Subject: Six-axis robot arm for our welding cells

We run contract welding cells in our own plants. We need a floor-standing six-axis industrial robot arm that loads small pressings into the fixtures and takes the finished parts out. It should come with a two-finger air gripper; other tools will follow. We plan for about 1,000 arms a year. Our own fitters maintain and repair them.

The arm must carry 6 kg, gripper included, and reach 1,422 mm from its swing axis to the centre of the wrist. The load's centre of mass lies up to 60 mm in front of the tool face and 80 mm off its axis. The arm should return to a point within ±0.1 mm. We need at least 150° of swing and 120° of wrist bend either way, 180°/s on the three large axes and 360°/s at the wrist.

Our plinths are 400 mm square, with four M12 studs on a 260 mm square; newer ones have M16. Of the arm's base, only the cable connections may overhang, at the back. The arm must weigh under 150 kg and hang level from a two-leg sling. Tools fit ISO 9409-1-40-4-M6. Each cell has three-phase 200 V with 1.5 kVA for the robot, and air at 6 bar. The control cabinet stands apart.

The cells run two shifts in grinding dust and oil mist, which must stay out of the gears.

When power fails, the arm must hold its pose, and it must know its position when power returns. A faulty program may drive any of the three large axes into its end of travel at full speed; castings and gears must survive that. Our fitters must be able to change the cables without lifting the arm off its base, and to reset its zero with hand tools.

The designer's answer:

**1. What the 6 kg does to each axis**

From the bend axis to the load is √((95 + 60)² + 80²) = 174 mm, so bend and roll each see 6 × 9.81 × 0.174 = 10.3 N m, and about 11 N m with the wrist's own weight. The flange sees 6 × 9.81 × 0.08 = 4.7 N m.

With the arm stretched, the load hangs up to 1.45 m from the shoulder and gives 85 N m. The links add more: I estimate 14 kg for the lower arm, 16 kg for the elbow casing with its drives, 8 kg for the forearm and 2 kg for the wrist. The total is about 340 N m.

| Axis | Holding, N m | Drive rated / peak, N m | Speed, °/s |
|---|---|---|---|
| Swing | 0 | 230 / 720 | 220 |
| Shoulder | 340 | 412 / 1,029 | 200 |
| Elbow | 115 | 230 / 612 | 220 |
| Roll | 11 | 16 / 50 | 410 |
| Bend | 11 | 16 / 34 | 410 |
| Flange | 4.7 | 6.9 / 18 | 610 |

**2. Drives sit on their joints**

The reach is 150 + 614 + √(155² + 640²) = 1,422 mm. A rod linkage could keep the elbow motor down at the shoulder. That would take 5.2 × 9.81 × 0.614 = 31 N m off the shoulder, which has the margin already, and the rods would limit how far the forearm folds. So the motor sits on the elbow.

The lower arm stands on one side only. A fork would need a second hub and bearing at each end. The reducers' own bearings make that unnecessary: even the swing drive's whole 720 N m stays under the elbow reducer's tilting limit of 784 N m. The swing reducer sees the most. The shoulder's peak torque, the inertia force of an arm stretched upright and the weight's overhang add up to about 1.5 kN m, against 1,660. That leaves under a tenth on estimated masses, so the sum must be redone with the weighed links before release; if it fails, the shoulder's peak torque must come down.

**3. Two kinds of reducer, three kinds of motor**

The large axes use two-stage cycloidal reducers, size 42 at swing and shoulder and size 25 at the elbow. A pinion of 14 teeth drives crank gears of 35, so the ratio is 1 + 40 × 35/14 = 101. At 4,000 rpm that gives 238°/s. The wrist axes use strain wave sets of 50 to 1, which are light and have little play.

Swing and elbow share a 450 W motor, the shoulder has 850 W, and all three wrist axes share one 100 W type. The fitters therefore stock three motors. Each has a brake and an absolute encoder. The shoulder's brake holds 12.7 × 101 = 1,283 N m before losses.

**4. A wrist with its motors in the forearm**

Three nested shafts from behind the elbow would keep the wrist motors still, but would fill the roll axis. I put motors 5 and 6 in the forearm, 150 and 249 mm from the bend axis, with toothed belts to the wrist. Their cables pass through the hollow roll drive and share the twist over about 430 mm. A mitre pair takes the sixth axis round the bend, so the controller must correct the flange whenever the wrist bends.

The bend bearings stand 59 mm apart. A shim under one cheek, picked to the measured gap, preloads both.

**5. What happens at the end of travel**

- *Swing.* A dog on the turret meets a soft steel pin 0.8° past ±170°. At peak torque the pin takes 720/0.162 = 4.4 kN at a lever of 44 mm, which is 129 MPa in its 24.9 mm section, so it stays elastic. A run at full speed bends it. It is then renewed through a notch in the turret's flange.
- *Shoulder.* The stretched arm brings ½ × 32 × 3.49² = 195 J, and the motor's rotor, at about 0.001 kg m², adds ½ × 0.001 × (101 × 3.49)² = 62 J. Two polyurethane buffers, one for each end, 30 mm across and 40 high, each take about 200 J at half their height (an estimate). That is too little: each end needs a bigger buffer, sized for the push of the drive and of the arm's weight as well, which may cost some travel. Only 95 and 125 mm from the axis, the buffers also load the reducer's main bearings; that load must be checked.
- *Elbow.* A 16 mm pin with a 2 mm sleeve lands in cradles on the casing. The folded forearm comes so close to the turret that no room is left for a buffer's stroke. At the drive's peak torque the pin takes 612/0.088 = 7.0 kN at a lever of 11 mm, which is 190 MPa and well within what hardened steel bears; the 5 mm of aluminium round it still has to be worked out. The stop does not absorb a full-speed run. The brief sets no travel for the elbow, so it must give up some degrees at each end to make room for real buffers; their size has to be worked out.

**6. Cables that roll and bow**

The harness rolls in a 737 mm loop round the pedestal in the base, then crosses shoulder and elbow in free bows between clips. The upper clip on the arm stands 234 mm short of the elbow, which leaves a bow of 395 mm there. Both clips of the loop are reached through the connector opening, and the upper one's screw from the turret's cable box, so the turret stays on.

A lithium pack behind the connector plate keeps the encoders' turn counts. Its board has a second socket, so the new pack goes on before the old one comes off.

**7. Iron below, aluminium above**

Base and turret are ductile iron, as they do not load the shoulder. Lower arm, elbow casing, forearm and wrist body are A356 aluminium, tempered to T6. The lower arm is a hollow box 114 mm wide with walls of 6 to 9 mm. At its slotted section the shoulder's full 1,029 N m gives 1,029,000 × 57 / 2.9 million mm⁴ = 20 MPa. Steel thrust rings spread the carrier screws' load over its aluminium hubs.

**Making, at 1,000 a year**

- Base and turret: sand castings with cores, drafted, with 2 mm of stock on most milled faces.
- Aluminium links: gravity die castings round sand cores, milled on seats and joint faces.
- Turret, rear and forearm covers: gravity die castings.
- Plates, sheet covers, thrust rings and shim: laser-cut, and bent where needed.
- Shafts, rings and flanges: turned. Gears: hobbed and case-hardened.
- Flange housing and cap: milled from block.
- Gaskets: cut from sheet on a steel-rule die.
- Bought: motors, reducers, belts, pulleys, mitre gears, bearings, seals, sockets, valve and gripper.

**Assembly and service**

1. Screw the swing reducer under the turret, lower both onto the base and screw the carrier from below.
2. Fit motor 1, the shoulder reducer, the lower arm and motor 2.
3. Build the casing with the elbow reducer and roll drive, hang it on the arm, then add motors 3 and 4.
4. Build the wrist on the bench, slide it into the fork, measure the gap, fit the shim, then the wrist drives.
5. Screw on the forearm, fit gripper and valve, lay the harnesses and close the clips.
6. Close the covers and fit the shipping bracket, which comes off before the robot runs.

For a reset, a 4 mm gauge pin or key enters both links of each axis at its home.

**Check against the brief**

- 6 kg at the stated offset: met; every holding torque is below the rated one.
- Reach 1,422 mm: met.
- ±0.1 mm: to be tested.
- Swing 150°: met, ±170°. Bend 120°: met, ±135°; the gripper's switch tab grazes the fork at the very ends, so the controller limits the bend to ±130° with this tool, where the tab clears the fork by 3 mm.
- Speeds: the drives reach 200°/s or more on the large axes and 410°/s or more at the wrist; under full load to be tested. Raising the stretched arm at 180°/s takes 340 × 3.14 = 1,070 W, more than the shoulder motor's 850 W, so such moves must be short.
- Plinth: met. The foot is 300 mm square, the stop pin's boss reaches 163 mm forward of the swing axis, and of the base only the connector box overhangs. The 18 mm holes take M16, and stepped washers centre M12.
- Under 150 kg: met by estimate, 130 kg, or 132.6 with gripper, valve and shipping bracket.
- Level on a two-leg sling: to be tested; the eyes are 360 mm apart, for the folded arm.
- Tool face: met, with four M6 threads on a 40 mm circle, a 25 mm centring bore and a 6 mm pin hole.
- Gripper: it runs on 6 bar, but its grip is weak. The piston pulls 241 N, which gives 241/2 × 7/40 = 21 N at each fingertip. At a friction of 0.15 that holds 6 N, or 0.6 kg at rest. Heavier pressings need a larger gripper or fingers shaped to carry them; the pressings' weight must be asked of the buyer.
- 1.5 kVA: to be tested. The motors' ratings add up to 2.05 kW, so the duty must keep the average below that.
- Dust and oil: the gear rooms have seals, O-rings or liquid gasket; to be tested. The turret is open at its top and window, so motor 1 relies on its own seals.
- Power failure: met, by brakes and battery-backed encoders. Against the holding torques above, the brakes give 1,283 N m at the shoulder, 4.5 × 101 = 455 at the elbow, 0.49 × 75 = 37 at roll and bend and 0.49 × 50 = 25 at the flange.
- Full-speed run into the stops: **missed at swing, shoulder and elbow**. While the swing's pin bends, it takes 24.9³/6 × 235/44 = 13.7 kN or more. That is 2.2 kN m about the swing axis, and most of it tilts the shoulder reducer, which is rated for 1,660 N m, or, with the lower arm upright and the forearm stretched out, the elbow reducer, which is rated for 784 N m. So the pin must yield either way against shock absorbers on the base, which stay within the plinth and keep both reducers below these limits in every pose; the dog has no room for them, as it passes only 3 mm above the connector box. The 20° that the swing has to spare give 0.162 × 0.349 m = 57 mm for the stroke, which has to be worked out; if that is too short, the swing's top speed and peak torque must come down, and the brief asks for only 180°/s. After a run into the elbow's stop, sleeve, pin, ear and reducer must be inspected.
- Cable change and zero reset: met. Cable life over two shifts is to be tested; the loop, the two bows and the twisted length in the roll drive are the places to inspect.

One more weakness comes from the compact layout. With the shoulder far forward, the controller's interference zones must keep forearm and tool off turret and base, and the lower arm off the connector box.

**Open points**

The model below still has the old stops. All three hold up its release:

- Swing: yielding pin and absorbers, then top speed and peak torque if the stroke is too short.
- Shoulder: buffer size and its load on the reducer's bearings, then the balance on the sling if the folded pose shifts; also the swing reducer's tilting moment with the weighed links.
- Elbow: buffers and the shorter travel, then the same balance, as the folded elbow is only 14° from its end.

design.py (build123d, millimetres) builds the pieces and their assembly, and ends with product, the parts list, where each made piece names the folder of its shop programs. Its other words: bodies: what moves as one, the first standing still; joins: how the copies of a body hold; joints: a tree, each at 0 in the pose drawn; stops: copies that meet at the end of a range; loops: pins that close a linkage; couples: gears, screws, belts and cables; order: each copy with the way it comes from, and how far; show: about six seconds of the product at work; stands: false if it is held, hung or bolted down; mounted: what a wall, door or bench holds; along: threaded on before the wire is fixed; in_place: wound, tied or threaded where it sits; yearly: how many are made in a year; spec: the ratings, loads, sizes and flows of such a product; drives: what moves each axis; tools: tool points with their payload; unit: two parts of one bought reducer or screw; harnesses: wires and cables with their ends, holds and runs, cut to length; tolerances: datums, sizes and fits that matter, by piece. Part 1 of 5:

FILE: design.py
import functools
import math
from collections import namedtuple

from build123d import *


# A place across an axis is (y, z) for X, (x, z) for Y and (x, y) for Z. An outline is a list of corners (u, v, radius),
# a turned profile a list of (diameter, height). Machined features name the side that they are cut from.
Flat = namedtuple("Flat", "name side box level top radius", defaults=[0])  # a milled face; with a radius it is a pocket
Seat = namedtuple("Seat", "name side at d mouth floor rough fit lead", defaults=[0, False, True])  # a bore; rough is what is open before; a fit has a lead-in
Spigot = namedtuple("Spigot", "name side at d tip floor outer")  # a round pilot that is left standing
Holes = namedtuple("Holes", "name side at level d depth kind frame", defaults=["drill", Location()])  # drill, ream, pin (blind, reamed), sink, tap, through, plug
Cycloid = namedtuple("Cycloid", "flange body pilot circle screw carrier carrier_circle carrier_screws carrier_screw")
Cup = namedtuple("Cup", "outer width circle screws pitch_d depth boss boss_circle boss_screw hub hub_length shaft")


def ring(circle, count, start=0, at=(0, 0)):
    turns = [math.radians(start + 360 * k / count) for k in range(count)]
    return [(at[0] + circle / 2 * math.cos(t), at[1] + circle / 2 * math.sin(t)) for t in turns]


def grid(us, vs):
    return [(u, v) for u in us for v in vs]


def oblong(u0, v0, u1, v1, radius=0):
    return [(u0, v0, radius), (u1, v0, radius), (u1, v1, radius), (u0, v1, radius)]


def web(start, toward, length, width):
    """The outline of a rib from one place toward another."""
    along = (Vector(toward) - Vector(start)).normalized()
    return [(start[0] + a * along.X - b * along.Y, start[1] + a * along.Y + b * along.X) for a, b, _ in oblong(0, -width / 2, length, width / 2)]


def octagon(u, v, corner):
    return [(u, corner - v), (u, v - corner), (u - corner, v), (corner - u, v), (-u, v - corner), (-u, corner - v), (corner - u, -v), (u - corner, -v)]


# ---- Skeleton and pose
SHOULDER = (-150, 450)
ARM_LENGTH = 614
ELBOW_OFFSET = 155
FOREARM_LENGTH = 640
FLANGE_REACH = 95
ARM_LEAN, FOREARM_RISE, WRIST_DROP = 45, 2, 66
ROLL = (0, ELBOW_OFFSET)
ELBOW = (0, ARM_LENGTH)
BEND = (-FOREARM_LENGTH, 0)
CENTRE = (0, 0)

# ---- Shop practice
DRAFT = 1.2
STOCK = 2
LEAD_IN = 0.5
REAM_STOCK = 0.2
SLIP, PILOT_FIT = 0.04, 0.01  # come off a spigot; the closer one off those that centre a strain wave set
TIGHT, SNUG, LIGHT = 0.02, 0.01, 0.005  # interference on one ring of large, small and miniature bearings; the other ring slides
PITCH = {3: 0.5, 4: 0.7, 5: 0.8, 6: 1, 8: 1.25, 10: 1.5, 20: 1.5}
CLEAR = {3: 3.4, 4: 4.5, 5: 5.5, 6: 6.6, 8: 9, 10: 11}
CAP_HEAD = {3: (5.5, 2.5), 4: (7, 3), 5: (8.5, 4), 6: (10, 5), 8: (13, 6), 10: (16, 8)}  # ISO 4762: head, key
PLUG, PLUG_PITCH = 8, 1  # DIN 906 M8x1 grease plugs
KEY, KEY_LENGTH, KEY_SUNK, KEYWAY = 2, 8, 1.2, 1  # DIN 6885 A, for shafts of 6 to 8
GAUGE = 4  # the pin or key that enters both links of an axis at its home, to set the encoder by
GASKET, GASKET_FITTED = 1, 0.8  # joints of gear rooms that have neither gasket nor O-ring are closed with liquid gasket

# ---- Main drives, measured from the motor's seat toward the output
BIG = Cycloid(159, 136, 126, 147, 6, 118, 98, 8, 10)
SMALL = Cycloid(133, 113, 113, 123, 5, 105, 88, 6, 8)
CASE_SCREWS = 16
CASE_END, CASE_SEAT, CASE_FLANGE, OUTPUT_FACE, CARRIER_WAIST = 30, 46, 20, 88, 82
HUB_WALL = 18
MOTOR_FRAME, MOTOR_FLANGE, MOTOR_PILOT, MOTOR_CIRCLE = 130, 12, 110, 145
MOTOR_SHAFT, MOTOR_SHAFT_LENGTH, MOTOR_KEY = 19, 35, 5
LONG_MOTOR, SHORT_MOTOR, BRAKE_LENGTH, ENCODER_LENGTH = 168, 143, 42, 36
MODULE, BACKLASH = 1, 0.06
PINION_TEETH, CRANK_TEETH, PINION_SHIFT, CYCLOID_PINS = 14, 35, 0.3, 40
CRANK_RADIUS = MODULE * (PINION_TEETH + CRANK_TEETH) / 2
MAIN_RATIO = 1 + CYCLOID_PINS * CRANK_TEETH / PINION_TEETH
PINION_FACE = (-81, -70)
PINION_OUTSIDE = [(15.6, -81), (16.6, -80.5), (16.6, -70), (11.8, -70), (11.8, -56), (16.6, -56), (16.6, -48), (30, -41), (30, -10.5), (29, -10)]
PINION_INSIDE = [(5.5, -81), (5.5, -MOTOR_SHAFT_LENGTH), (MOTOR_SHAFT, -MOTOR_SHAFT_LENGTH), (MOTOR_SHAFT, -10.5), (20, -10)]
PINION_CUTS = [Flat("keyway", "+Z", (5, -MOTOR_KEY / 2, 13.2, MOTOR_KEY / 2), -24.5, -10, 2)]
O_CORD, O_GROOVE, CASE_O_RING, CARRIER_O_RING = 2, 1.6, -40, -84.5
MOTOR_GROOVE, THIN_CORD, THIN_GROOVE = 115.2, 1.5, 1.2
HARD_WASHER, SCREW_O_RING = {8: (8.4, 15, 1.6), 10: (10.5, 18, 1.6)}, {8: 9.5, 10: 12}  # a carrier screw bears on hard steel, and an O-ring in the hub's face seals its hole
POWER_JACK, POWER_PLUG, ENCODER_JACK, ENCODER_PLUG = (66, 0, -57), (26, 16), (46, 12, -17), (15, 32)  # from the motor's tail; across and long
BUFFER_D, BUFFER_HEIGHT, BUFFER_STUD = 30, 40, (8, 12)
SWING_CLIP, TRUNK_CLIP, LEAD_CLIP, CLIP_WALL, CLIP_LEGS, CLIP_REACH = 18, 16, 8, 2.8, 2.2, 7.5
CARRIER_PIN, CARRIER_PIN_LENGTH, THRUST_RING = 8, 16, 3.7


def case_ring(unit, at=CENTRE):
    return ring(unit.circle, CASE_SCREWS, 180 / CASE_SCREWS, at)


def carrier_ring(unit, at=CENTRE):
    return ring(unit.carrier_circle, unit.carrier_screws, 180 / unit.carrier_screws, at)


def pin_angle(unit):
    return unit.carrier_screws // 4 * 360 / unit.carrier_screws


def carrier_pin(unit, at=CENTRE):
    return ring(unit.carrier_circle, 1, pin_angle(unit), at)


def screw_seals(unit, side, face, at=CENTRE):
    return Holes("O-ring seats", side, carrier_ring(unit, at), face, SCREW_O_RING[unit.carrier_screw] + 2 * THIN_CORD, THIN_GROOVE, "sink")


# ---- Base
FOOT, FOOT_HEIGHT, ANCHOR_SQUARE, BASE_PARTING, BASE_HEIGHT, BASE_BACK = 300, 18, 260, 3, 159, 238
MOTOR_1_SEAT, STUD_LENGTH, BASE_FLOOR = 178, 50, 16
PEDESTAL = MOTOR_1_SEAT - OUTPUT_FACE
BASE_DRUM = [(0, BASE_PARTING), (297, BASE_PARTING), (292, 134), (289, 134), (288, BASE_HEIGHT + STOCK), (0, BASE_HEIGHT + STOCK)]
FOOT_BLEND = [(0, BASE_FLOOR), (314, BASE_FLOOR), (314, FOOT_HEIGHT - 0.5), (296.8, FOOT_HEIGHT + 0.5, 5), (295.6, 28), (0, 28)]
FOOT_GUSSETS = [(140, -145), (172, -128), (172, 128), (140, 145)]
BASE_WELL = [(144, BASE_FLOOR, 12), (278, BASE_FLOOR, 10), (272, 185), (0, 185), (0, PEDESTAL + STOCK), (112, PEDESTAL + STOCK), (113, 100), (138, 100)]
BASE_HOLLOW = [(0, -25), (123, -25), (125, -STOCK), (122, PEDESTAL - HUB_WALL - STOCK, 1), (0, PEDESTAL - HUB_WALL - STOCK)]
BOX_SECTION = [(-131, BASE_PARTING), (131, BASE_PARTING), (128, 140, 26), (-128, 140, 26)]
BOX_ROOM = [(-122, 11, 5), (122, 11, 5), (120, 132, 20), (-62, 132, 5), (-68, 112, 5), (-120, 112, 8)]
BOX_NECK, BOX_PLAN = oblong(92, -111, 170, 111, 14), oblong(148, -140, BASE_BACK + 4, 140)
BOX_STEP = [(198, -150), (260, -150), (260, -74), (198, -74, 6)]
BOX_MOUTH = oblong(-108, 23, 108, 101, 8)
BOX_BEVEL = (4.5, 6.5)  # cast round the back's stock, so that milling leaves a broken edge
LOOP_RADIUS, LOOP_START, LOOP_END, LOOP_LOW = 112, -18, -30, BASE_FLOOR + 14  # the harness rolls round the pedestal
LOOP_POST = oblong(60, -10, LOOP_RADIUS - SWING_CLIP / 2 - CLIP_WALL, 10, 2)
SWING_STOP, STOP_RADIUS, STOP_DOG, DOG_FOOT = 148, 162, 22, 143  # the pin stands at this angle, the dog opposite
SWING_PIN, SWING_SLEEVE, SWING_SLEEVE_LENGTH = 24.9, 30, 20
SWING_BOSS = [(132, -27), (185.5, -27, 24), (185.5, 27, 24), (132, 27)]
SWING_SOCKET = Holes("stop pin socket", "+Z", ring(2 * STOP_RADIUS, 1, SWING_STOP), 107, 25, 55, "sink")
SWING_PIN_LENGTH = BASE_HEIGHT - SWING_SOCKET.level + SWING_SOCKET.depth
SWING_PIN_OUTSIDE = [(23, 0), (SWING_PIN, 1), (SWING_PIN, SWING_PIN_LENGTH - 1), (23, SWING_PIN_LENGTH)]
SWING_PIN_TAP = Holes("stop pin screw", "+X", [(0, 75)], 184, 6, 10, "through", Rot(0, 0, SWING_STOP))
GALLERY, GALLERY_HEIGHT = Rot(0, 0, 62) * Pos(0, -14, 0), 79  # the rib that carries grease to reducer 1 from outside
ANCHORS = Holes("anchor holes", "+Z", grid(*[(-ANCHOR_SQUARE / 2, ANCHOR_SQUARE / 2)] * 2), FOOT_HEIGHT - 1.5, 18, FOOT_HEIGHT - 1.5)
ANCHOR_WASHER = 4  # stepped: it centres the M12 stud in the foot's hole, which also takes M16
ANCHOR_WASHER_OUTSIDE, ANCHOR_WASHER_INSIDE = [(16.8, -10), (17.8, -9.5), (17.8, 0), (28, 0), (28, 3.5), (27, ANCHOR_WASHER)], [(13, -10), (13, ANCHOR_WASHER)]
DOWELS = Holes("dowel holes", "-Z", grid((-100, 100), (-ANCHOR_SQUARE / 2, ANCHOR_SQUARE / 2)), 0, 12, FOOT_HEIGHT, "ream")
PLATE_TAPS = Holes("connector plate", "+X", grid((-116, 0, 116), (15, 109)), BASE_BACK, 5, 9, "tap")
BASE_CLIP = Holes("harness clip", "+X", [CENTRE], 0, 6, 12, "tap", Rot(0, 0, LOOP_START) * Pos(LOOP_POST[1][0], 0, LOOP_LOW + SWING_CLIP / 2 + CLIP_REACH))  # it faces the connector opening
BASE_INLET = Holes("grease inlet 1", "+X", [(0, GALLERY_HEIGHT)], 147, PLUG, 94.5, "plug", GALLERY)
HOME_1 = ring(280, 1, 113)
BASE_PLUG = Holes("drains for an overhaul", "-Z", ring(2 * CRANK_RADIUS, 2), PEDESTAL - HUB_WALL - STOCK, PLUG, HUB_WALL + STOCK, "plug")
BASE_BOLTS = Holes("carrier screws", "-Z", carrier_ring(BIG), PEDESTAL - HUB_WALL, CLEAR[BIG.carrier_screw], HUB_WALL)
BASE_PIN = Holes("carrier pin", "+Z", carrier_pin(BIG), PEDESTAL, CARRIER_PIN, CARRIER_PIN_LENGTH / 2, "pin")
BASE_SEALS = screw_seals(BIG, "+Z", PEDESTAL)
BASE_CUTS = [
    Seat("rim", "+Z", CENTRE, 296, BASE_HEIGHT + STOCK, BASE_HEIGHT, 264),
    Seat("pedestal", "+Z", CENTRE, 146, 100, 98, 108),
    Seat("carrier pilot", "+Z", CENTRE, BIG.carrier, 98, PEDESTAL, 0, True),
    Holes("anchor spot faces", "+Z", ANCHORS.at, FOOT_HEIGHT, 33, FOOT_HEIGHT - ANCHORS.level, "sink"),
    Seat("grease room", "+Z", CENTRE, 76, PEDESTAL, PEDESTAL - 3),
    Flat("back, upper half", "+Z", (BASE_BACK, -145, BASE_BACK + 22, 145), 68, 140, 10),
    Seat("grease channel", "+Z", ring(92, 1, 45)[0], 18, PEDESTAL, PEDESTAL - 3),
    Holes("grease way", "+Z", [tuple((GALLERY * Pos(50.5, 0, 0)).position)[:2]], PEDESTAL, 9, PEDESTAL - GALLERY_HEIGHT + 4, "sink"),
    BASE_PIN, BASE_SEALS, SWING_SOCKET, Holes("home 1", "+Z", HOME_1, BASE_HEIGHT, GAUGE, 8, "pin"),
    Flat("foot", "-Z", (-152, -152, 152, 152), 0, -STOCK),
    Flat("back, lower half", "-Z", (BASE_BACK, -145, BASE_BACK + 22, 145), 69, BASE_PARTING, 10),
    Holes("screw spot faces", "-Z", BASE_BOLTS.at, BASE_PLUG.level, 20, STOCK, "sink"),
    ANCHORS._replace(side="-Z", level=0), DOWELS, BASE_BOLTS]
BOX_TAPS = Holes("equipment holes", "+Z", grid((230,), (-64, 64)), 140, 6, 12, "tap")
MARK_TAP = Holes("zero mark pad", "+Z", [(176, -98)], 141.5, 4, 8, "tap")
SPARE_ENTRY = Holes("spare cable entry", "+Z", [(212, -34)], 140, 20, 8, "through")
BASE_EARTH = Holes("earth", "+X", [(0, 60)], 70.5, 4, 10, "through")  # its pad is kept free of paint
BASE_JIG_HOLES = [BASE_PLUG, PLATE_TAPS, BOX_TAPS, MARK_TAP, SPARE_ENTRY, BASE_EARTH, BASE_CLIP, BASE_INLET, SWING_PIN_TAP]

# ---- Connector plate, across X
PLATE_OUTLINE, PLATE_THICKNESS, PLATE_BACK = oblong(-124, 7, 124, 117, 5), 4, BASE_BACK + GASKET_FITTED
POWER_SOCKET, ENCODER_SOCKET, USER_SOCKET, AIR_INLET = (86, 62), (29, 62), (-16, 80), (-16, 42)
SOCKET_CUTOUT, SOCKET_SCREWS, SOCKET_FLANGE = (35, 65), grid((-16, 16), (-41.5, 41.5)), 4  # panel cut-out of a heavy-duty connector, size 10 B
SOCKET_LOCKS = grid((0,), (-40, 40))  # the threads for the hood's two locking screws
USER_HOLE, USER_SCREWS, AIR_HOLE = 22, grid(*[(-11.5, 11.5)] * 2), 22.5
BOARD_AT, BOARD_SIZE, BOARD_THICKNESS, STANDOFF = (-56, 62), (44, 60), 1.6, 8
BOARD_HOLES = grid((-17.5, 17.5), (-25.5, 25.5))
BATTERY_AT, BATTERY_DEPTH, BATTERY_SCREWS = (-92, 62), 36, [(0, -32), (0, 32)]
PLATE_HOUSING_TAPS = Holes("multipole sockets", "+X", [(y + u, z + v) for y, z in (POWER_SOCKET, ENCODER_SOCKET) for u, v in SOCKET_SCREWS], PLATE_BACK + PLATE_THICKNESS, 4, PLATE_THICKNESS, "through")
PLATE_SOCKET_TAPS = Holes("user socket", "+X", [(USER_SOCKET[0] + u, USER_SOCKET[1] + v) for u, v in USER_SCREWS], PLATE_BACK + PLATE_THICKNESS, 3, PLATE_THICKNESS, "through")
PLATE_BOARD_TAPS = Holes("standoffs", "-X", [(BOARD_AT[0] + u, BOARD_AT[1] + v) for u, v in BOARD_HOLES], PLATE_BACK, 3, PLATE_THICKNESS, "through")
PLATE_BATTERY_TAPS = Holes("battery", "-X", [(BATTERY_AT[0] + u, BATTERY_AT[1] + v) for u, v in BATTERY_SCREWS], PLATE_BACK, 3, PLATE_THICKNESS, "through")
EARTH_TAP = Holes("earth", "-X", [(57.5, 30)], PLATE_BACK, 4, PLATE_THICKNESS, "through")
EARTH_WASHER = (4.3, 8, 0.8)
PLATE_CUTS = [PLATE_HOUSING_TAPS, PLATE_SOCKET_TAPS, PLATE_BOARD_TAPS, PLATE_BATTERY_TAPS, EARTH_TAP]

# ---- Turret
TURRET_UNDER, TOWER_FLOOR, TOWER_TOP, TOWER_SIDE, TURRET_WALL, WINDOW_FACE = 161, 174, 345, 120, 8, -135
MOTOR_2_SEAT, RING_D, RING_NEAR, RING_FAR = -44, 188, -55, 30
CABLE_BOX_TOP, CABLE_BOX_END = 253, -162
TURRET_FLANGE = [(0, TURRET_UNDER), (314, TURRET_UNDER, 2), (314, 177, 4), (0, 181)]
TOWER_ROWS = [(170, -126, -5, 120, 2.1), (215, -142, -28, 120, 2.3), (260, -166, -52, 120, 2.5), (305, -190, -72, 120, 2.8),
              (350, -213, -90, 115, 3), (395, -230, -108, 88, 3.4), (440, -238, -120, 52, 4)]  # height, front, where the side turns flat, half width, fullness
TOWER_SKY = [(-75, 480), (-75, TOWER_TOP + 4, 8), (14, TOWER_TOP + 4, 6), (36, 309, 14), (64, 309, 8), (64, 250), (120, 250), (120, 480)]
MOTOR_SCOOP = [(-80, 519, 26), (-216, 519, 26), (-238, 436, 70), (-150, 296, 44), (-80, 352, 20)]
NEAR_SHELF = [(-110, TOWER_TOP + 3, 3), (0, TOWER_TOP + 3), (0, 470), (-110, 470)]
ARM_SWEEP = [(-300, 194), (-144, 194), (-111, TOWER_TOP + 3, 6), (0, TOWER_TOP + 3), (0, 470), (-300, 470)]  # it leaves room for the front buffer's stroke
WINDOW_PAD, WINDOW = oblong(-87, 200, 63, 294, 9), oblong(-49, 212, 20, 284, 9)
FRONT_LUG = [(-172, 185, 3), (-100, 185), (-100, 250), (-160, 250), (-172, 212, 6)]
CORNER_PAD_ROOM, CLIP_BOSS = oblong(-119, 204, -80, 216, 3), 14  # cored and slim, so that they freeze with the wall
TOP_LUG, TOP_LUG_FACE, TOP_LUG_TOP = [(-197, 528), (-124, 528), (-125, 570), (-171, 570), (-173, 552, 20)], 8, 568
KEY_PAD, KEY_PAD_FACE = (-150, 557, -130), 6  # left, bottom, right
CABLE_LOBE = [(70, -94), (203, -94, 16), (224, 0, 200), (203, 94, 36), (70, 94)]
NEAR_WING, FAR_WING = oblong(67, 188, 147, CABLE_BOX_TOP + 4, 3), oblong(67, 188, 162, CABLE_BOX_TOP + 4, 3)
LOBE_ROOM = [(76, -87, 5), (198, -87, 12), (216, 0, 190), (198, 87, 30), (76, 87, 5)]
WING_ROOM = [(76, -150, 5), (138, -150, 5), (138, 0), (153, 0), (153, 157, 5), (76, 157, 5)]
CABLE_BOX_MOUTH = [(83, -140, 5), (131, -140, 5), (131, -77, 5), (190, -77, 10), (206, 0, 180), (188, 76, 30), (146, 76, 5), (146, 140, 5), (83, 140, 5),
                   (83, 82, 3), (78, 76, 3), (78, -70, 3), (83, -76, 3)]  # the rim is wide only where it takes screws
RISER_SLOT, SIDE_OPENING = oblong(94, -38, 132, 58, 18), oblong(85, 199, 129, 238, 6)
# The lower arm's frame when its pad lies flat on a buffer, the side that strikes, and the buffer's radius. It first touches within 1 degree past the range.
SHOULDER_STOPS = [(Pos(SHOULDER[0], 0, SHOULDER[1]) * Rot(0, lean, 0), hand, reach) for lean, hand, reach in ((97, 1, 95), (-160.3, -1, 125))]
STRIKER, HOME_2 = 22, 104  # half the width of the arm's stop pad, and the radius of its gauge hole
BUFFER_SEAT, BUFFER_Y, SHOULDER_LUG_TOP = 53.5, 46.5, 61
SHOULDER_LUGS = [[(BUFFER_SEAT, 66), (BUFFER_SEAT, 110), (64, 109, 14), (100, 79), (100, 58), (68, 54)], [(BUFFER_SEAT, 107), (BUFFER_SEAT, 143), (86, 152), (79, 100)]]
TURRET_CLIP_AT, TURRET_CLIP_LEAN = (-68, 316), 32
HARNESS_EXIT = (138, 218)
CASE_1_TAPS = Holes("reducer 1", "-Z", case_ring(BIG), MOTOR_1_SEAT - CASE_SEAT, BIG.screw, 12, "tap")
MOTOR_1_TAPS = Holes("motor 1", "-Z", ring(MOTOR_CIRCLE, 4, 45), MOTOR_1_SEAT - 18, 8, 18, "through")
LOOP_PAD = BASE_HEIGHT + 1  # the pad of the harness clip swings over the base's rim
LOOP_CLIP = Holes("harness clip", "-Z", ring(2 * (LOOP_RADIUS + SWING_CLIP / 2 + CLIP_REACH), 1, LOOP_END), LOOP_PAD, CLEAR[6], TOWER_FLOOR - LOOP_PAD)  # screwed from inside the cable box
CASE_2_TAPS = Holes("reducer 2", "+Y", case_ring(BIG, SHOULDER), MOTOR_2_SEAT + CASE_SEAT, BIG.screw, 12, "tap")
MOTOR_2_TAPS = Holes("motor 2", "-Y", ring(MOTOR_CIRCLE, 4, 45, SHOULDER), MOTOR_2_SEAT, 8, 16, "tap")
SHOULDER_BUFFERS = [Holes("buffer", "-X" if hand > 0 else "+X", [CENTRE], 0, BUFFER_STUD[0], 14, "tap", frame * Pos(hand * BUFFER_SEAT, BUFFER_Y, reach) * Rot(0, 0, -hand * DRAFT)) for frame, hand, reach in SHOULDER_STOPS]
TURRET_CLIP = Holes("harness clip", "+Y", ring(TRUNK_CLIP + 2 * CLIP_REACH, 1, TURRET_CLIP_LEAN, TURRET_CLIP_AT), TOWER_SIDE + 1, 6, 11, "tap")
BRACKET_TAPS = Holes("shipping bracket", "+Z", grid((-3,), (-108, 108)), TOWER_TOP, 10, 17, "tap")
TURRET_COVER_TAPS = Holes("cover", "+Z", [(76, -148), (76, -102), (76, -84), (76, 94), (76, 148), (153, 148), (153, 104), (190, 80), (212, 0), (190, -85), (138, -102), (138, -148)], CABLE_BOX_TOP, 5, 9.5, "tap")
SIDE_COVER_TAPS = Holes("side cover", "-Y", grid((76, 138), (198, 234)), CABLE_BOX_END, 5, 9, "tap")
DOG_HOLES = Holes("holes for movable stop dogs", "-Z", [(x, hand * y) for hand in (-1, 1) for x, y in ring(292, 20, 68)[:6]], TURRET_UNDER, 9, 17)
LEAD_1_CLIP = Holes("lead clip", "-Z", [(-30, 100)], TURRET_UNDER, 5, TOWER_FLOOR - TURRET_UNDER, "through")
PAD_TAPS = Holes("equipment pad", "-Y", grid((-66, 41), (222, 273)), WINDOW_FACE, 10, 15, "tap")
TURRET_PLUG = Holes("grease inlet 2", "+Z", [(SHOULDER[0], -28)], 542, PLUG, 40, "plug")
TURRET_VENT = Holes("grease outlet 1", "+Y", [(-12, 168)], 147, PLUG, 94.5, "plug")
TURRET_CUTS = [
    Seat("reducer 1 face", "-Z", CENTRE, 172, CASE_1_TAPS.level - STOCK, CASE_1_TAPS.level, 116),
    Seat("reducer 1 pilot", "-Z", CENTRE, BIG.pilot, CASE_1_TAPS.level, 156, 120, True),
    Seat("motor 1 pilot", "-Z", CENTRE, MOTOR_PILOT, 156, MOTOR_1_SEAT + 4, 104, True, False),
    Seat("clip pad", "-Z", LOOP_CLIP.at[0], 28, LOOP_CLIP.level - STOCK, LOOP_CLIP.level),
    Seat("notch that passes the stop pin", "-Z", ring(2 * STOP_RADIUS, 1, 131)[0], SWING_SLEEVE + 2, TURRET_UNDER, 179),
    CASE_1_TAPS, LOOP_CLIP, LEAD_1_CLIP, DOG_HOLES, Holes("home 1", "-Z", HOME_1, TURRET_UNDER, GAUGE, 17, "ream"),
    Holes("motor 1 tap relief", "-Z", MOTOR_1_TAPS.at, CASE_1_TAPS.level, CLEAR[8], MOTOR_1_TAPS.level - CASE_1_TAPS.level, "sink"),
    MOTOR_1_TAPS,
    Seat("ring face", "+Y", SHOULDER, 194, RING_FAR + STOCK, RING_FAR, 116),
    Seat("reducer 2 face", "+Y", SHOULDER, BIG.flange + 4, RING_FAR, CASE_2_TAPS.level, 116),
    Seat("reducer 2 pilot", "+Y", SHOULDER, BIG.pilot, CASE_2_TAPS.level, -22, 120, True),
    Seat("motor 2 pilot", "+Y", SHOULDER, MOTOR_PILOT, -22, MOTOR_2_SEAT - 3, 104, True, False),
    Flat("clip pad", "+Y", (-86, 296, -36, 342), TURRET_CLIP.level, TURRET_CLIP.level + STOCK, 10),
    Holes("plug recess", "+Y", TURRET_VENT.at, 157, CLEAR[PLUG], 157 - TURRET_VENT.level, "sink"),
    CASE_2_TAPS, TURRET_CLIP, Holes("home 2", "+Y", [(SHOULDER[0], SHOULDER[1] + HOME_2)], RING_FAR, GAUGE, RING_FAR - TOP_LUG_FACE, "ream"),
    Flat("cable box end", "-Y", (66, 186, 148, 258), CABLE_BOX_END, CABLE_BOX_END - STOCK),
    Flat("motor 2 seat", "-Y", (-216.5, 383.5, -83.5, 516.5), MOTOR_2_SEAT, MOTOR_2_SEAT - 30, 22),
    Seat("motor 2 O-ring", "-Y", SHOULDER, MOTOR_GROOVE, MOTOR_2_SEAT, MOTOR_2_SEAT + O_GROOVE, MOTOR_PILOT),
    MOTOR_2_TAPS, SIDE_COVER_TAPS,
    PAD_TAPS,
    Holes("motor guard", "-Y", grid((-178, -122), (529,)), RING_NEAR, 5, 9, "tap"),
    Flat("key pad", "-Y", (-190, 545, -112, 585), KEY_PAD_FACE, 0, 10),
    *[Flat("top lug face", "-Y", box, TOP_LUG_FACE, KEY_PAD_FACE, 6) for box in ((-190, 545, KEY_PAD[0], 578), (-164, 545, -116, KEY_PAD[1]), (KEY_PAD[2], 545, -116, 578))],
    Holes("zero key", "-Y", [(-140, 562)], KEY_PAD_FACE, 6, 9, "tap"),
    Flat("top lug", "+Z", (-176, -2, -120, 32), TOP_LUG_TOP, TOP_LUG_TOP + STOCK),
    Flat("bracket seat", "+Z", (-22, -126, 20, -88), TOWER_TOP, TOWER_TOP + 5, 10),
    Flat("bracket seat", "+Z", (-22, 88, 20, 126), TOWER_TOP, TOWER_TOP + 5, 10),
    Flat("cable box rim", "+Z", (65, -172, 232, 174), CABLE_BOX_TOP, CABLE_BOX_TOP + 4, 10),
    Holes("plug spot face", "+Z", TURRET_PLUG.at, 545, 14, 3, "sink"),
    TURRET_PLUG, BRACKET_TAPS, TURRET_COVER_TAPS]
MOTOR_1_FACE = Seat("motor 1 seat", "+Z", CENTRE, 170, MOTOR_1_SEAT + 7, MOTOR_1_SEAT)  # back-faced through the pilot
MOTOR_1_GROOVE = Seat("motor 1 O-ring", "+Z", CENTRE, MOTOR_GROOVE, MOTOR_1_SEAT, MOTOR_1_SEAT - O_GROOVE)
HARNESS_HOLE = Holes("harness exit", "-X", [HARNESS_EXIT], 69, 30, 9)  # it passes the motors' plugs
LEDGE_HOLES = Holes("zero mark ledge", "+Z", grid((159, 171, 183), (-107,)), 180.5, 3, 6, "tap")
TURRET_JIG_HOLES = [HARNESS_HOLE, TURRET_VENT, LEDGE_HOLES, *SHOULDER_BUFFERS]
TURRET_COVER = [(69, -164, 3), (145, -164, 3), (145, -94, 3), (203, -94, 16), (224, 0, 200), (203, 94, 36), (160, 94, 3), (160, 160, 4), (69, 170, 4)]
TURRET_COVER_THICKNESS, HOOD_TOP = 4, 300
HOOD, HOOD_ROOM = oblong(82, -163.5, 132, -52, 4), oblong(86, -159.5, 128, -56, 3)
TURRET_COVER_CUTS = [Holes("screws", "+Z", TURRET_COVER_TAPS.at, CABLE_BOX_TOP + TURRET_COVER_THICKNESS, CLEAR[5], TURRET_COVER_THICKNESS),
                     Holes("equipment holes", "+Z", grid((98, 139), (66,)), CABLE_BOX_TOP + TURRET_COVER_THICKNESS, 4, TURRET_COVER_THICKNESS, "through")]
SIDE_COVER, COVER_SHEET = oblong(69, 190, 145, 252.5, 4), 3
BRACKET_SHEET, BRACKET_BEND, BRACKET_FRONT, BRACKET_BACK, BRACKET_ENDS = 6, 8, -17, 68, (-150, 126)
# Folded to shoulder -45 and elbow -28, the robot hangs level from a two-leg sling, 1 m or longer, in the two eyes: they lie outside the arm,
# evenly about its centre of mass. The bracket comes off before it runs.
BRACKET_MIDDLE, BRACKET_SPAN, BRACKET_TOP, BRACKET_EAR, BRACKET_EYE_D = -5, 180, 386, 22, 20
BRACKET_EYES = grid((BRACKET_MIDDLE - BRACKET_SPAN, BRACKET_MIDDLE + BRACKET_SPAN), (BRACKET_TOP,))
EAR_OUTLINE = [(BRACKET_EAR, -BRACKET_EAR, BRACKET_EAR), (BRACKET_EAR, BRACKET_EAR, BRACKET_EAR), (-8, BRACKET_EAR, BRACKET_EAR), (-52, 0, 10)]
NEAR_EAR, FAR_EAR = [[(y + hand * u, z + v, r) for u, v, r in EAR_OUTLINE[::hand]] for (y, z), hand in zip(BRACKET_EYES, (-1, 1))]
BRACKET_LEG = [*grid(BRACKET_ENDS, (TOWER_TOP + BRACKET_SHEET + BRACKET_BEND,)), (BRACKET_ENDS[1], BRACKET_TOP - BRACKET_EAR, 4), *FAR_EAR, *NEAR_EAR, (BRACKET_ENDS[0], BRACKET_TOP - BRACKET_EAR, 4)]

# ---- Lower arm: z runs from the shoulder to the elbow
ARM_WIDTH, ARM_NEAR, ARM_PARTING, ARM_WEB, ARM_FAR, ARM_WALL = 114, 64, 70, 78, TOWER_SIDE, 6
SHOULDER_HUB, ELBOW_HUB, SHOULDER_FLARE, ELBOW_FLARE = 80, 70, 250, 120
MOTOR_3_SEAT = -32
SHOULDER_FACE, ELBOW_FACE = MOTOR_2_SEAT + OUTPUT_FACE, MOTOR_3_SEAT + OUTPUT_FACE
SHOULDER_RIM, ELBOW_RIM = SHOULDER_FACE - 8, ELBOW_FACE - 8
ARM_POCKETS = [[(-50, 96, 8), (50, 96, 8), (50, 224, 12), (36, 238, 6), (-36, 238, 6), (-50, 224, 12)],
               [(-36, 246, 6), (36, 246, 6), (50, 262, 12), (50, 322, 12), (36, 338, 6), (-36, 338, 6), (-50, 322, 12), (-50, 262, 12)],
               [(-36, 346, 6), (36, 346, 6), (50, 362, 12), (50, 524, 14), (-50, 524, 14), (-50, 362, 12)]]
HUMP_TOP, ARM_HUMPS = ARM_NEAR + 3, [(241, 204), (343, 380)]
HUMP = [(-26, ARM_WEB + 2), (-14, HUMP_TOP, 12), (14, HUMP_TOP, 12), (26, ARM_WEB + 2)]
PIN_LAND = [(-56, 526, 4), (-33, 521, 5), (-29, 556), (-56, 556)]
STOP_PAD, ZERO_PAD = oblong(-STRIKER - 1, 60, STRIKER + 1, 156, 10), oblong(-22, 476, 22, 560, 10)
ARM_OPENINGS, ARM_OPENING_D = [(0, 290), (0, 415)], 26
ARM_SLOTS = [oblong(x - 7, z0, x + 7, z1, 6.5) for x, z0, z1 in ((-40, 420, 488), (40, 418, 460), (-40, 267, 313), (40, 267, 313))]
ARM_ROOM = [(-62, 36), (62, 36), (48, 112, 120), (48, 556, 60), (54, 584), (-54, 584), (-48, 556, 60), (-48, 112, 120)]
HUB_RECESSES = [(CENTRE, 121), (ELBOW, 107)]
ARM_CLIPS = Holes("harness clips", "+Y", grid((TRUNK_CLIP / 2 + CLIP_REACH,), (162, 380)), ARM_FAR, 6, 12, "tap")  # the upper one stands well back from the elbow, so that the harness bends there in a wide bow
ARM_COVER_TAPS = Holes("cable cover", "+Y", grid((-38, 38), (242, 342)), ARM_FAR, 5, 12, "tap")
STOP_PIN, STOP_PIN_LENGTH, STOP_SLEEVE, HOME_3 = 16, 50, 20, 95
ELBOW_BUFFER = Holes("stop pin", "-Y", [(-53, 544)], ELBOW_RIM, STOP_PIN, 30, "pin")
SHOULDER_BOLTS = Holes("carrier 2 screws", "+Y", carrier_ring(BIG), SHOULDER_FACE + HUB_WALL, CLEAR[BIG.carrier_screw], HUB_WALL)
ELBOW_BOLTS = Holes("carrier 3 screws", "+Y", carrier_ring(SMALL, ELBOW), ELBOW_FACE + HUB_WALL, CLEAR[SMALL.carrier_screw], HUB_WALL)
ARM_PLUGS = [Holes("grease drain", "+Y", [at], bolts.level, PLUG, HUB_WALL, "plug") for at, bolts in ((CENTRE, SHOULDER_BOLTS), (ELBOW, ELBOW_BOLTS))]
ARM_PINS = [Holes("carrier pin", "-Y", carrier_pin(unit, at), face, CARRIER_PIN, CARRIER_PIN_LENGTH / 2, "pin") for unit, at, face in ((BIG, CENTRE, SHOULDER_FACE), (SMALL, ELBOW, ELBOW_FACE))]
ARM_SEALS = [screw_seals(BIG, "-Y", SHOULDER_FACE), screw_seals(SMALL, "-Y", ELBOW_FACE, ELBOW)]
ARM_EARTH = Holes("earth", "+Y", [(-18, 226)], ARM_FAR, 4, ARM_WALL, "through")  # its pad is kept free of paint
WEB_HOLES = Holes("web holes", "-Y", grid((-32, 32), (185, 398)), ARM_WEB, 7, ARM_FAR - ARM_WEB)
ARM_CUTS = [
    Flat("shoulder hub", "-Y", (-84, -84, 84, 160), SHOULDER_RIM, SHOULDER_RIM - STOCK, 10),
    Flat("elbow hub", "-Y", (-76, 526, 76, 690), ELBOW_RIM, ELBOW_RIM - STOCK, 10),
    Seat("carrier 2 pilot", "-Y", CENTRE, BIG.carrier, SHOULDER_RIM, SHOULDER_FACE, 0, True),
    Seat("carrier 3 pilot", "-Y", ELBOW, SMALL.carrier, ELBOW_RIM, ELBOW_FACE, 0, True),
    *[Flat("striking face", "-Y", (hand * (STRIKER + 11) - 11, reach - 19, hand * (STRIKER + 11) + 11, reach + 21), ARM_NEAR - 0.5, SHOULDER_RIM, 6) for _, hand, reach in SHOULDER_STOPS],
    ELBOW_BUFFER, *ARM_PINS, *ARM_SEALS,
    Holes("equipment holes", "-Y", grid((-46, 46), (242, 342)), ARM_NEAR, 6, 12, "tap"),
    Holes("drain", "-Y", [(12, 257)], ARM_WEB, 4, ARM_WALL),
    Holes("zero key 2", "-Y", [(-14, 136), (0, 148), (14, 136), (10, 115)], SHOULDER_RIM, 4, 8, "tap"),
    Holes("home 2", "-Y", [(0, HOME_2)], SHOULDER_RIM, GAUGE, 8, "pin"),
    Holes("zero key 3", "-Y", [(-14, 496), (0, 484), (14, 496)], ELBOW_RIM + 4, 4, 8, "tap"),
    Holes("home 3", "-Y", [(0, ARM_LENGTH - HOME_3)], ELBOW_RIM + 4, GAUGE, 8, "pin"),
    Seat("screw face", "+Y", CENTRE, 118, SHOULDER_BOLTS.level + STOCK, SHOULDER_BOLTS.level),
    Seat("screw face", "+Y", ELBOW, 104, ELBOW_BOLTS.level + STOCK, ELBOW_BOLTS.level),
    SHOULDER_BOLTS, ELBOW_BOLTS, *ARM_PLUGS, ARM_CLIPS, ARM_COVER_TAPS, ARM_EARTH]
HAT_SPAN, HAT_SHEET, HAT_BEND, HAT_HEIGHT, HAT_CROWN, HAT_BRIM, HAT_HOLE = (178, 364), 2, 2, 24, 27, 45, 6

# ---- Elbow casing: origin on the elbow, the forearm toward -x
DRUM_D, DRUM_FRONT, DRUM_BORE, CASING_BACK, CASING_NEAR, CASING_FAR, CASING_WALL = 136, -206, 114, 38, -88, 48, 6
HOUSING_D, HOUSING_FACE, POCKET_FACE, POCKET_FLOOR, POCKET_BACK, VALVE_PAD = 146, 42, -72, -1, 7, 228
ROLL_SEAT, MOTOR_4_SEAT = -100, -42
ROLL_PINION_TEETH, ROLL_GEAR_TEETH = 34, 51
MOTOR_4 = (-MODULE * (ROLL_PINION_TEETH + ROLL_GEAR_TEETH) / 2, ELBOW_OFFSET)
FLAT_FRAME, FLAT_FLANGE, FLAT_PILOT, FLAT_CIRCLE, FLAT_LENGTH, FLAT_SHAFT = 60, 6, 50, 70, 80, 8
FLAT_JACK, FLAT_JACKS, FLAT_GROOVE = 29, (60, 72), 54  # power and encoder sockets; the groove of the O-ring round the pilot
CASING_ROWS = [(-93, -68, 100, 204, 34), (-73, -80, 95, 206, 24), (-50, CASING_NEAR, 93, 206, 16), (CASING_BACK + 4, CASING_NEAR, 93, 206, 16)]  # x, near side, bottom, top, corner
REAR_COVER_ROWS = [(CASING_BACK, CASING_NEAR, 93, 206, 16), (66, -84, 97, 201, 18), (76, -76, 105, 194, 20), (82, -58, 121, 180, 20)]
MOTOR_PLATE = [(-96, 110), (-96, 28), (-82, 5, 10), (-63, -67, 20), (67, -67, 22), (68, 73, 10), (34, 75, 3), (34, 110)]
STOP_LUGS = [(30, 23), (75, 58, 2), (64, 74, 4), (-64, 74, 4), (-77, 55, 2), (-30, 22)]
STOP_LUG_TOP, CRADLE_FLOOR = ELBOW_RIM - 2, 27
STOP_CRADLES = [ring(2 * math.dist(ELBOW_BUFFER.at[0], ELBOW), 1, angle)[0] for angle in (34.4, 147.6)]  # where the arm's stop pin lands, just past each end of the travel
HOME_TAB = oblong(-34, -HOME_3 - 8, 14, -60, 6)
POCKET_BLOCK = [(-161, 118, 3), (-161, 84, 6), (-109, 28, 6), (-91, 28, 5), (-91, 118, 3)]
POCKET_ROOM = [(-148, 100, 5), (-148, 78, 6), (-118, 46, 6), (-97, 46, 4), (-97, 100, 5)]
POCKET_HOLE, POCKET_HOLE_D, CASING_ENTRY = (-115.5, 71), 27, (-2, 172)  # the pocket's hole passes the plugs of motor 3
DRUM_ROOM = [(0, -240), (DRUM_BORE - 4, -240), (DRUM_BORE - 4, -188), (122, -182), (122, ROLL_SEAT - STOCK, 4), (68, ROLL_SEAT - STOCK), (68, -74), (52, -74), (52, -57), (0, -57)]
CASE_3_TAPS = Holes("reducer 3", "+Y", case_ring(SMALL), MOTOR_3_SEAT + CASE_SEAT, SMALL.screw, 12, "tap")
MOTOR_3_TAPS = Holes("motor 3", "-Y", ring(MOTOR_CIRCLE, 4, 45), MOTOR_3_SEAT, 8, 16, "tap")
ROLL_HOUSING_TAPS = Holes("roll housing", "-X", ring(125, 6, 30, ROLL), DRUM_FRONT, 4, 10, "tap")
REDUCER_4_TAPS = Holes("reducer 4", "-X", ring(84, 12, 0, ROLL), ROLL_SEAT, 3, 9, "tap")
MOTOR_4_TAPS = Holes("motor 4", "+X", ring(FLAT_CIRCLE, 4, 45, MOTOR_4), MOTOR_4_SEAT, 4, 8, "tap")
REAR_COVER_TAPS = Holes("rear cover", "+X", [(-80, 150), (40, 150)], CASING_BACK, 4, 10, "tap")
POCKET_TAPS = Holes("side cover", "-Y", [(-154, 109), (-98, 109), (-102, 38)], POCKET_FACE, 4, 9, "tap")
VALVE_AT = (-166, -8)
VALVE_TAPS = Holes("valve", "+Z", grid((VALVE_AT[0] - 9, VALVE_AT[0] + 9), (VALVE_AT[1] + 4,)), VALVE_PAD, 3, 7, "tap")
UNION_TAP = Holes("air outlet", "+Z", [(-134, 40)], VALVE_PAD, 4, 9, "tap")
CASING_CLIP_AT, CASING_CLIP_LEAN, CLIP_POST = (-80, 104), 35, 65
CASING_CLIP = Holes("harness clip", "+Y", ring(TRUNK_CLIP + 2 * CLIP_REACH, 1, CASING_CLIP_LEAN, CASING_CLIP_AT), ARM_FAR - CLIP_POST, 6, 15, "tap")
LEAD_3_CLIP = Holes("lead clip", "-Y", [(-84, 26)], MOTOR_3_SEAT - STOCK, 5, 10, "tap")
CASING_PLUGS = [Holes("grease inlet 4", "-Y", [(-186, 154)], -71, PLUG, 16, "plug"), Holes("grease inlet 3", "+X", [(-16, 0)], 66, PLUG, 14, "plug"),
                Holes("grease outlet 4", "+Y", [(-170, ELBOW_OFFSET)], 67, PLUG, 11, "plug"), Holes("roll gears, grease inlet and outlet", "+Y", grid((-62,), (ELBOW_OFFSET - 14, ELBOW_OFFSET + 14)), 47, PLUG, 25, "plug")]
TIE_POST, TIE_POST_LENGTH = Holes("tie post", "+X", [(6, ELBOW_OFFSET - 17)], MOTOR_4_SEAT, 5, 7, "tap"), 80
CASING_TOP_TAP = Holes("equipment hole", "+Z", [(-88, 0)], ELBOW_OFFSET + DRUM_D / 2, 4, 8, "tap")
CASING_SIDE_TAP = Holes("equipment hole", "-Y", [(-76, 68)], MOTOR_3_SEAT - STOCK, 5, 6, "tap")
CASING_CUTS = [
    Seat("housing face", "+Y", CENTRE, 150, STOP_LUG_TOP, HOUSING_FACE, 126),
    Seat("reducer 3 face", "+Y", CENTRE, SMALL.flange + 2, HOUSING_FACE, CASE_3_TAPS.level, 100),
    Seat("reducer 3 pilot", "+Y", CENTRE, SMALL.pilot, CASE_3_TAPS.level, -10, 104, True),
    Seat("motor 3 pilot", "+Y", CENTRE, MOTOR_PILOT, -10, MOTOR_3_SEAT - 3, 104, True, False),
    *[Seat("stop cradle", "+Y", at, STOP_SLEEVE, STOP_LUG_TOP, CRADLE_FLOOR) for at in STOP_CRADLES],
    *[Holes("plug spot face", "+Y", plugs.at, plugs.level + high, 13, high, "sink") for plugs, high in zip(CASING_PLUGS[2:], (1.5, 8))],
    CASE_3_TAPS, CASING_CLIP, *CASING_PLUGS[2:], Holes("home 3", "+Y", [(0, -HOME_3)], 16, GAUGE, 16, "ream"),
    Holes("zero key 3", "+Y", [(-26, -HOME_3)], 16, 4, 16, "through"),
    Holes("harness entry", "+Y", [CASING_ENTRY], CASING_FAR, 24, CASING_WALL + 2),
    Flat("side cover face", "-Y", (-168, 22, -88, 122), POCKET_FACE, POCKET_FACE - STOCK, 8),
    Flat("motor 3 seat", "-Y", (-67, -72, 72, 67), MOTOR_3_SEAT, MOTOR_3_SEAT - STOCK, 20),
    Seat("motor 3 O-ring", "-Y", CENTRE, MOTOR_GROOVE, MOTOR_3_SEAT, MOTOR_3_SEAT + O_GROOVE, MOTOR_PILOT),
    MOTOR_3_TAPS, POCKET_TAPS, LEAD_3_CLIP, CASING_PLUGS[0],
    Holes("equipment holes", "-Y", grid((-173, -156), (154,)), -71, 5, 6, "tap"),
    CASING_SIDE_TAP,
    Seat("motor 3 lead way", "+Y", POCKET_HOLE, POCKET_HOLE_D, POCKET_BACK, POCKET_FLOOR - 1),
    Seat("drum face", "-X", ROLL, 150, DRUM_FRONT - STOCK, DRUM_FRONT, 106),
    Seat("roll housing pilot", "-X", ROLL, DRUM_BORE, DRUM_FRONT, -184, 108, True),
    Seat("reducer 4 face", "-X", ROLL, 98, ROLL_SEAT - STOCK, ROLL_SEAT, 64),
    Seat("reducer 4 pilot", "-X", ROLL, 74, ROLL_SEAT, -72, 50, True),
    Seat("gear room", "-X", ROLL, 58, -72, -55),
    ROLL_HOUSING_TAPS, REDUCER_4_TAPS,
    Flat("back", "+X", (-94, 88, 54, 212), CASING_BACK, CASING_BACK + STOCK, 10),
    Flat("motor 4 seat", "+X", (-74, 120, 18, 190), MOTOR_4_SEAT, MOTOR_4_SEAT + STOCK, 8),
    Seat("motor 4 pilot", "+X", MOTOR_4, FLAT_PILOT, MOTOR_4_SEAT, -47, 0, True, False),
    Seat("motor 4 O-ring", "+X", MOTOR_4, FLAT_GROOVE, MOTOR_4_SEAT, MOTOR_4_SEAT - THIN_GROOVE, FLAT_PILOT),
    Seat("pinion room", "+X", MOTOR_4, 40, -47, -70.5),
    Seat("guide seal", "+X", ROLL, 27, MOTOR_4_SEAT, -46, 0, True),
    Holes("guide way", "+X", [ROLL], -46, 20, 9),
    Holes("plug spot face", "+X", CASING_PLUGS[1].at, 74, 14, 8, "sink"),
    MOTOR_4_TAPS, REAR_COVER_TAPS, CASING_PLUGS[1], TIE_POST,
    Flat("valve pad", "+Z", (-183, -33, -122, 50), VALVE_PAD, VALVE_PAD + STOCK),
    VALVE_TAPS, UNION_TAP, CASING_TOP_TAP,
    Holes("lifting eye", "+Z", [(-63, 0)], 224, 8, 14, "tap")]
REAR_SCREW_FACE, RIM_STOCK = 46, GASKET_FITTED  # a cover's cast rim is milled back by what its gasket fills
REAR_COVER_CUTS = [Flat("rim", "-X", (-94, 80, 54, 212), CASING_BACK + RIM_STOCK, CASING_BACK), Holes("screws", "-X", REAR_COVER_TAPS.at, CASING_BACK, CLEAR[4], REAR_SCREW_FACE - CASING_BACK),
                   Flat("gate stub", "-X", (-42, 72, 10, 84.4), CASING_BACK + 4.5, CASING_BACK, 6)]

# ---- Roll drive: turned about z, which is the casing's x
ROLL_OUTPUT, ROLL_INPUT, ROLL_FACE, NECK_BORE = ROLL_SEAT - 19, ROLL_SEAT + 31.5, -218, 56
ROLL_HOUSING_OUTSIDE = [(131, -224), (DRUM_D, -221.5), (DRUM_D, -206.5), (135, DRUM_FRONT), (DRUM_BORE - 2 * SLIP, DRUM_FRONT), (DRUM_BORE - 2 * SLIP, -194.5), (113, -194)]
ROLL_HOUSING_INSIDE = [(101, -224), (100, -223.5), (100, -207), (95, -207), (95, -204.5), (100, -204.5), (100, -194.5), (101, -194)]  # the bearing's outer ring floats
ROLL_HOUSING_SCREWS = Holes("screw heads", "-Z", ring(125, 6, 30), -224, 8, 6, "sink")
INDEX_TAPS = Holes("index plate", "-X", grid((-17, 17), (-215,)), -63, 4, 8, "tap")
INDEX_PLATE = oblong(-24, -223, 24, -207, 2)
ROLL_HOUSING_CUTS = [ROLL_HOUSING_SCREWS, Holes("screws", "-Z", ROLL_HOUSING_SCREWS.at, -218, CLEAR[4], 12), Flat("index flat", "-X", (-30, -226, 30, -204), INDEX_TAPS.level, -DRUM_D / 2), INDEX_TAPS,
                     Flat("home 4", "-Z", (-GAUGE / 2, 46, GAUGE / 2, 72), -221, -224, GAUGE / 2)]
ROLL_TRACK = 78  # the seal runs under the size of the bearing's seat

ROLL_SHAFT_OUTSIDE = [(76.5, ROLL_FACE), (ROLL_TRACK, -216.5), (ROLL_TRACK, -206), (80 + TIGHT, -204), (80 + TIGHT, -194), (85, -194), (85, -190), (68, -184), (68, -117), (67, ROLL_OUTPUT + 2.5)]
ROLL_SHAFT_INSIDE = [(57, ROLL_FACE), (NECK_BORE, -217.5), (NECK_BORE, -130), (19, -130), (19, -122), (28, -122), (28, ROLL_OUTPUT), (62, ROLL_OUTPUT), (62, -117), (63, ROLL_OUTPUT + 2.5)]
ROLL_SHAFT_BOLTS = Holes("output screws", "+Z", ring(46, 8), ROLL_OUTPUT, CLEAR[4], 11)
NECK_TAPS = Holes("forearm", "-Z", ring(68, 6), ROLL_FACE, 6, 14, "tap")
NECK_PIN = Holes("forearm pin", "-Z", ring(68, 1, 270), ROLL_FACE, 6, 6, "pin")
ROLL_SHAFT_CUTS = [NECK_TAPS, NECK_PIN, ROLL_SHAFT_BOLTS]
GUIDE_OUTSIDE = [(30, -133), (30, -130), (19.08, -130), (19.08, -121.9), (19.64, -121.9), (19.64, -121.4), (19, -120), (19, -39), (18, -38)]  # its barb snaps behind the web of the shaft
GUIDE_INSIDE = [(19, -133), (16, -131.5), (16, -38.5), (17, -38)]
ROLL_GEAR_FACE, ROLL_PINION_FACE = (ROLL_INPUT - 2.5, ROLL_INPUT + 8), (-69, -60)
ROLL_GEAR_OUTSIDE = [(52, ROLL_GEAR_FACE[0]), (53, -70.5), (53, -61), (52, ROLL_GEAR_FACE[1])]
ROLL_GEAR_INSIDE = [(35, ROLL_GEAR_FACE[0]), (34, -70.5), (34, ROLL_INPUT), (21, ROLL_INPUT), (21, ROLL_GEAR_FACE[1])]
ROLL_GEAR_CUTS = [Holes("screws", "+Z", ring(27.5, 6), ROLL_GEAR_FACE[1], CLEAR[3], 8)]
ROLL_PINION_OUTSIDE = [(35, ROLL_PINION_FACE[0]), (36, -68.5), (36, -60.5), (35, ROLL_PINION_FACE[1]), (18, ROLL_PINION_FACE[1]), (18, -50.5), (17, -50)]
ROLL_PINION_INSIDE = [(FLAT_SHAFT, ROLL_PINION_FACE[0]), (FLAT_SHAFT, -50.5), (9, -50)]
ROLL_PINION_CUTS = [Holes("set screw", "-Y", [(0, -54.5)], -9, 4, 5.6, "through")]

# ---- Forearm: on the roll axis, x as in the casing
FOREARM_BACK, FOREARM_RADIUS, FOREARM_SIDE, FORK_GAP, FORK_ROOT, NECK_D, NECK_FLANGE = -367, 47.5, 55, 36, -546, 88, 8
NECK_BOLTS = Holes("neck screws", "+X", NECK_TAPS.at, ROLL_FACE, CLEAR[6], NECK_FLANGE)
NECK_FLUTES = [[(28, -6, 5), (60, -9), (60, 9), (28, 6, 5)], [(11, 23.5, 5), (60, 22), (60, 60), (11, 60)], [(11, -23.5, 5), (11, -60), (60, -60), (60, -22)]]
NECK_ROOM = [(0, -190), (44, -190), (44, -326, 12), (58, -333, 2), (58, -352), (0, -352)]  # the wrist harness twists in its bell mouth
FOREARM_WINDOW = [(-528, -40, 8), (-332, -40, 36), (-332, 40, 36), (-528, 40, 8)]  # the wall at the fork's root feeds the near cheek as it freezes
BELT_PITCH, BELT_WIDTH, MOTOR_PULLEY, BEND_PULLEY, BEND_BELT, FLANGE_BELT = 3, 9, 24, 36, 130, 190  # teeth
BEND_CENTRES, FLANGE_CENTRES = 149.89, (FLANGE_BELT - MOTOR_PULLEY) * BELT_PITCH / 2
MOTOR_5_X, MOTOR_6_X = BEND[0] + BEND_CENTRES, BEND[0] + FLANGE_CENTRES
LEDGE, LEDGE_SCREW, MOTOR_PLATE_SHEET, PULLEY_FOOT, PULLEY_WIDTH = 42, 35.5, 4, 57, 12.4
RIB_FLANK, RIB_CREST, RIB_ROOT = 3.2, 30.8, 46  # each screw of a motor plate or clip has a slim rib of its own
FEED_RIB_CREST, FEED_RIB_HALF = 37.5, 8  # a low rib along each wall feeds them from the fork's root
PULLEY_SCREW, MOTOR_KEY_AT = PULLEY_FOOT + PULLEY_WIDTH / 2, -20
WRIST_PLATE, WRIST_PLATE_SLOTS = oblong(-32, -40, 32, 40, 9), grid((-12, 12), (-LEDGE_SCREW, LEDGE_SCREW))
MOTOR_PLATE_CUTS = [Holes("motor", "+Z", ring(FLAT_CIRCLE, 4, 45), MOTOR_PLATE_SHEET, 4, MOTOR_PLATE_SHEET, "through")]
CHEEK_BORE, CHEEK_SEAT, CHEEK_FLANGE, CHEEK_RIM, CHEEK_SCREWS = 66, 47, 5, 79, ring(73, 8, 22.5)
# The spline carrier sits hard on the forearm. The fork cheek meets its bearing while its flange still stands off; the shim for that gap
# is picked 0.03 to 0.05 thinner than it measures, from 0.1 to 0.8, so that the screws preload both bend bearings
CHEEK_SHIM = 0.6
COVER_SCREWS = [(-683, 0), (-324, 0), *grid((-561, -446), (-43, 43))]
COVER_TAPS = [Holes("cover", side, COVER_SCREWS, way * FOREARM_SIDE, 4, 9.5, "tap") for side, way in (("-Y", -1), ("+Y", 1))]
CHEEK_TAPS = [Holes("cheek", side, [(BEND[0] + u, v) for u, v in CHEEK_SCREWS], way * CHEEK_SEAT, 3, 8, "tap") for side, way in (("-Y", -1), ("+Y", 1))]
LEDGE_TAPS = [Holes("motor plate", side, [(x + u, v) for u, v in WRIST_PLATE_SLOTS], way * LEDGE, 4, 9, "tap") for side, way, x in (("-Y", -1, MOTOR_5_X), ("+Y", 1, MOTOR_6_X))]
FOREARM_CLIP = Holes("harness clip", "-Y", [(-388, LEDGE_SCREW)], -LEDGE, 5, 10, "tap")
HOME_5 = ring(87, 1, 117)[0]  # on the wrist, which is straight at its home
FOREARM_CUTS = [
    *[cut for k, (side, way, x) in enumerate((("-Y", -1, MOTOR_5_X), ("+Y", 1, MOTOR_6_X))) for cut in (
        Flat("cover face", side, (-690, -50, -316, 50), way * FOREARM_SIDE, way * (FOREARM_SIDE + STOCK)),
        Flat("motor ledges", side, (x - 35, -40.2, x + 35, 40.2), way * LEDGE, way * FOREARM_SIDE, 8),
        Seat("cheek flange", side, BEND, 80, way * FOREARM_SIDE, way * CHEEK_SEAT, 56),
        COVER_TAPS[k], CHEEK_TAPS[k], LEDGE_TAPS[k])],
    Seat("both cheek bores", "-Y", BEND, CHEEK_BORE, -CHEEK_SEAT, FOREARM_SIDE, 56, True, False),
    FOREARM_CLIP, Holes("home 5", "-Y", [(BEND[0] - HOME_5[1], HOME_5[0])], -FOREARM_SIDE, GAUGE, FOREARM_SIDE - FORK_GAP, "ream"),
    Seat("neck end", "+X", CENTRE, 96, ROLL_FACE + 4 + STOCK, ROLL_FACE + 4, 40),
    Spigot("neck spigot", "+X", CENTRE, NECK_BORE - SLIP, ROLL_FACE + 4, ROLL_FACE, 96),
    Flat("home 4", "+X", (-GAUGE / 2, 40, GAUGE / 2, 50), ROLL_FACE - NECK_FLANGE, ROLL_FACE, GAUGE / 2),
    NECK_BOLTS, NECK_PIN._replace(side="+X", depth=NECK_PIN.depth + 1)]
COVER_LENGTH, COVER_MIDDLE = FOREARM_BACK - BEND[0], (FOREARM_BACK + BEND[0]) / 2
COVER_SECTION = [(0, 0), (FOREARM_RADIUS, 0), (47, 9.5, 8), (29, 19, 5), (0, 19)]  # half width, height
COVER_ROOM = [(0, -1), (44, -1), (43.6, 8, 5), (28, 16, 3), (0, 16)]
COVER_SCREW_FACE = 4
COVER_CUTS = [Holes("screws", "-Z", [(x - COVER_MIDDLE, z) for x, z in COVER_SCREWS], 0, CLEAR[4], COVER_SCREW_FACE), Flat("rim", "-Z", (-186, -50, 186, 50), RIM_STOCK, 0),
              Flat("gate stub", "-Z", (-35, -60, 35, 0.3 - FOREARM_RADIUS), 4, 0, 6)]

# ---- Bend axis: turned about z, measured outward from the wrist centre
CUP_17 = Cup(60, 6.5, 54, 12, 43.18, 21.4, 27.2, 19, 4, 18.8, 4.6, 8)
CUP_14 = Cup(50, 6, 44, 8, 35.56, 18.5, 23, 17, 3, 14.6, 4, 6)
CUP_BORE, CUP_FLOOR = 11, 3
FLEX_5_FACE, WRIST_BEARING, WRIST_SIDE = 21, 26, 34
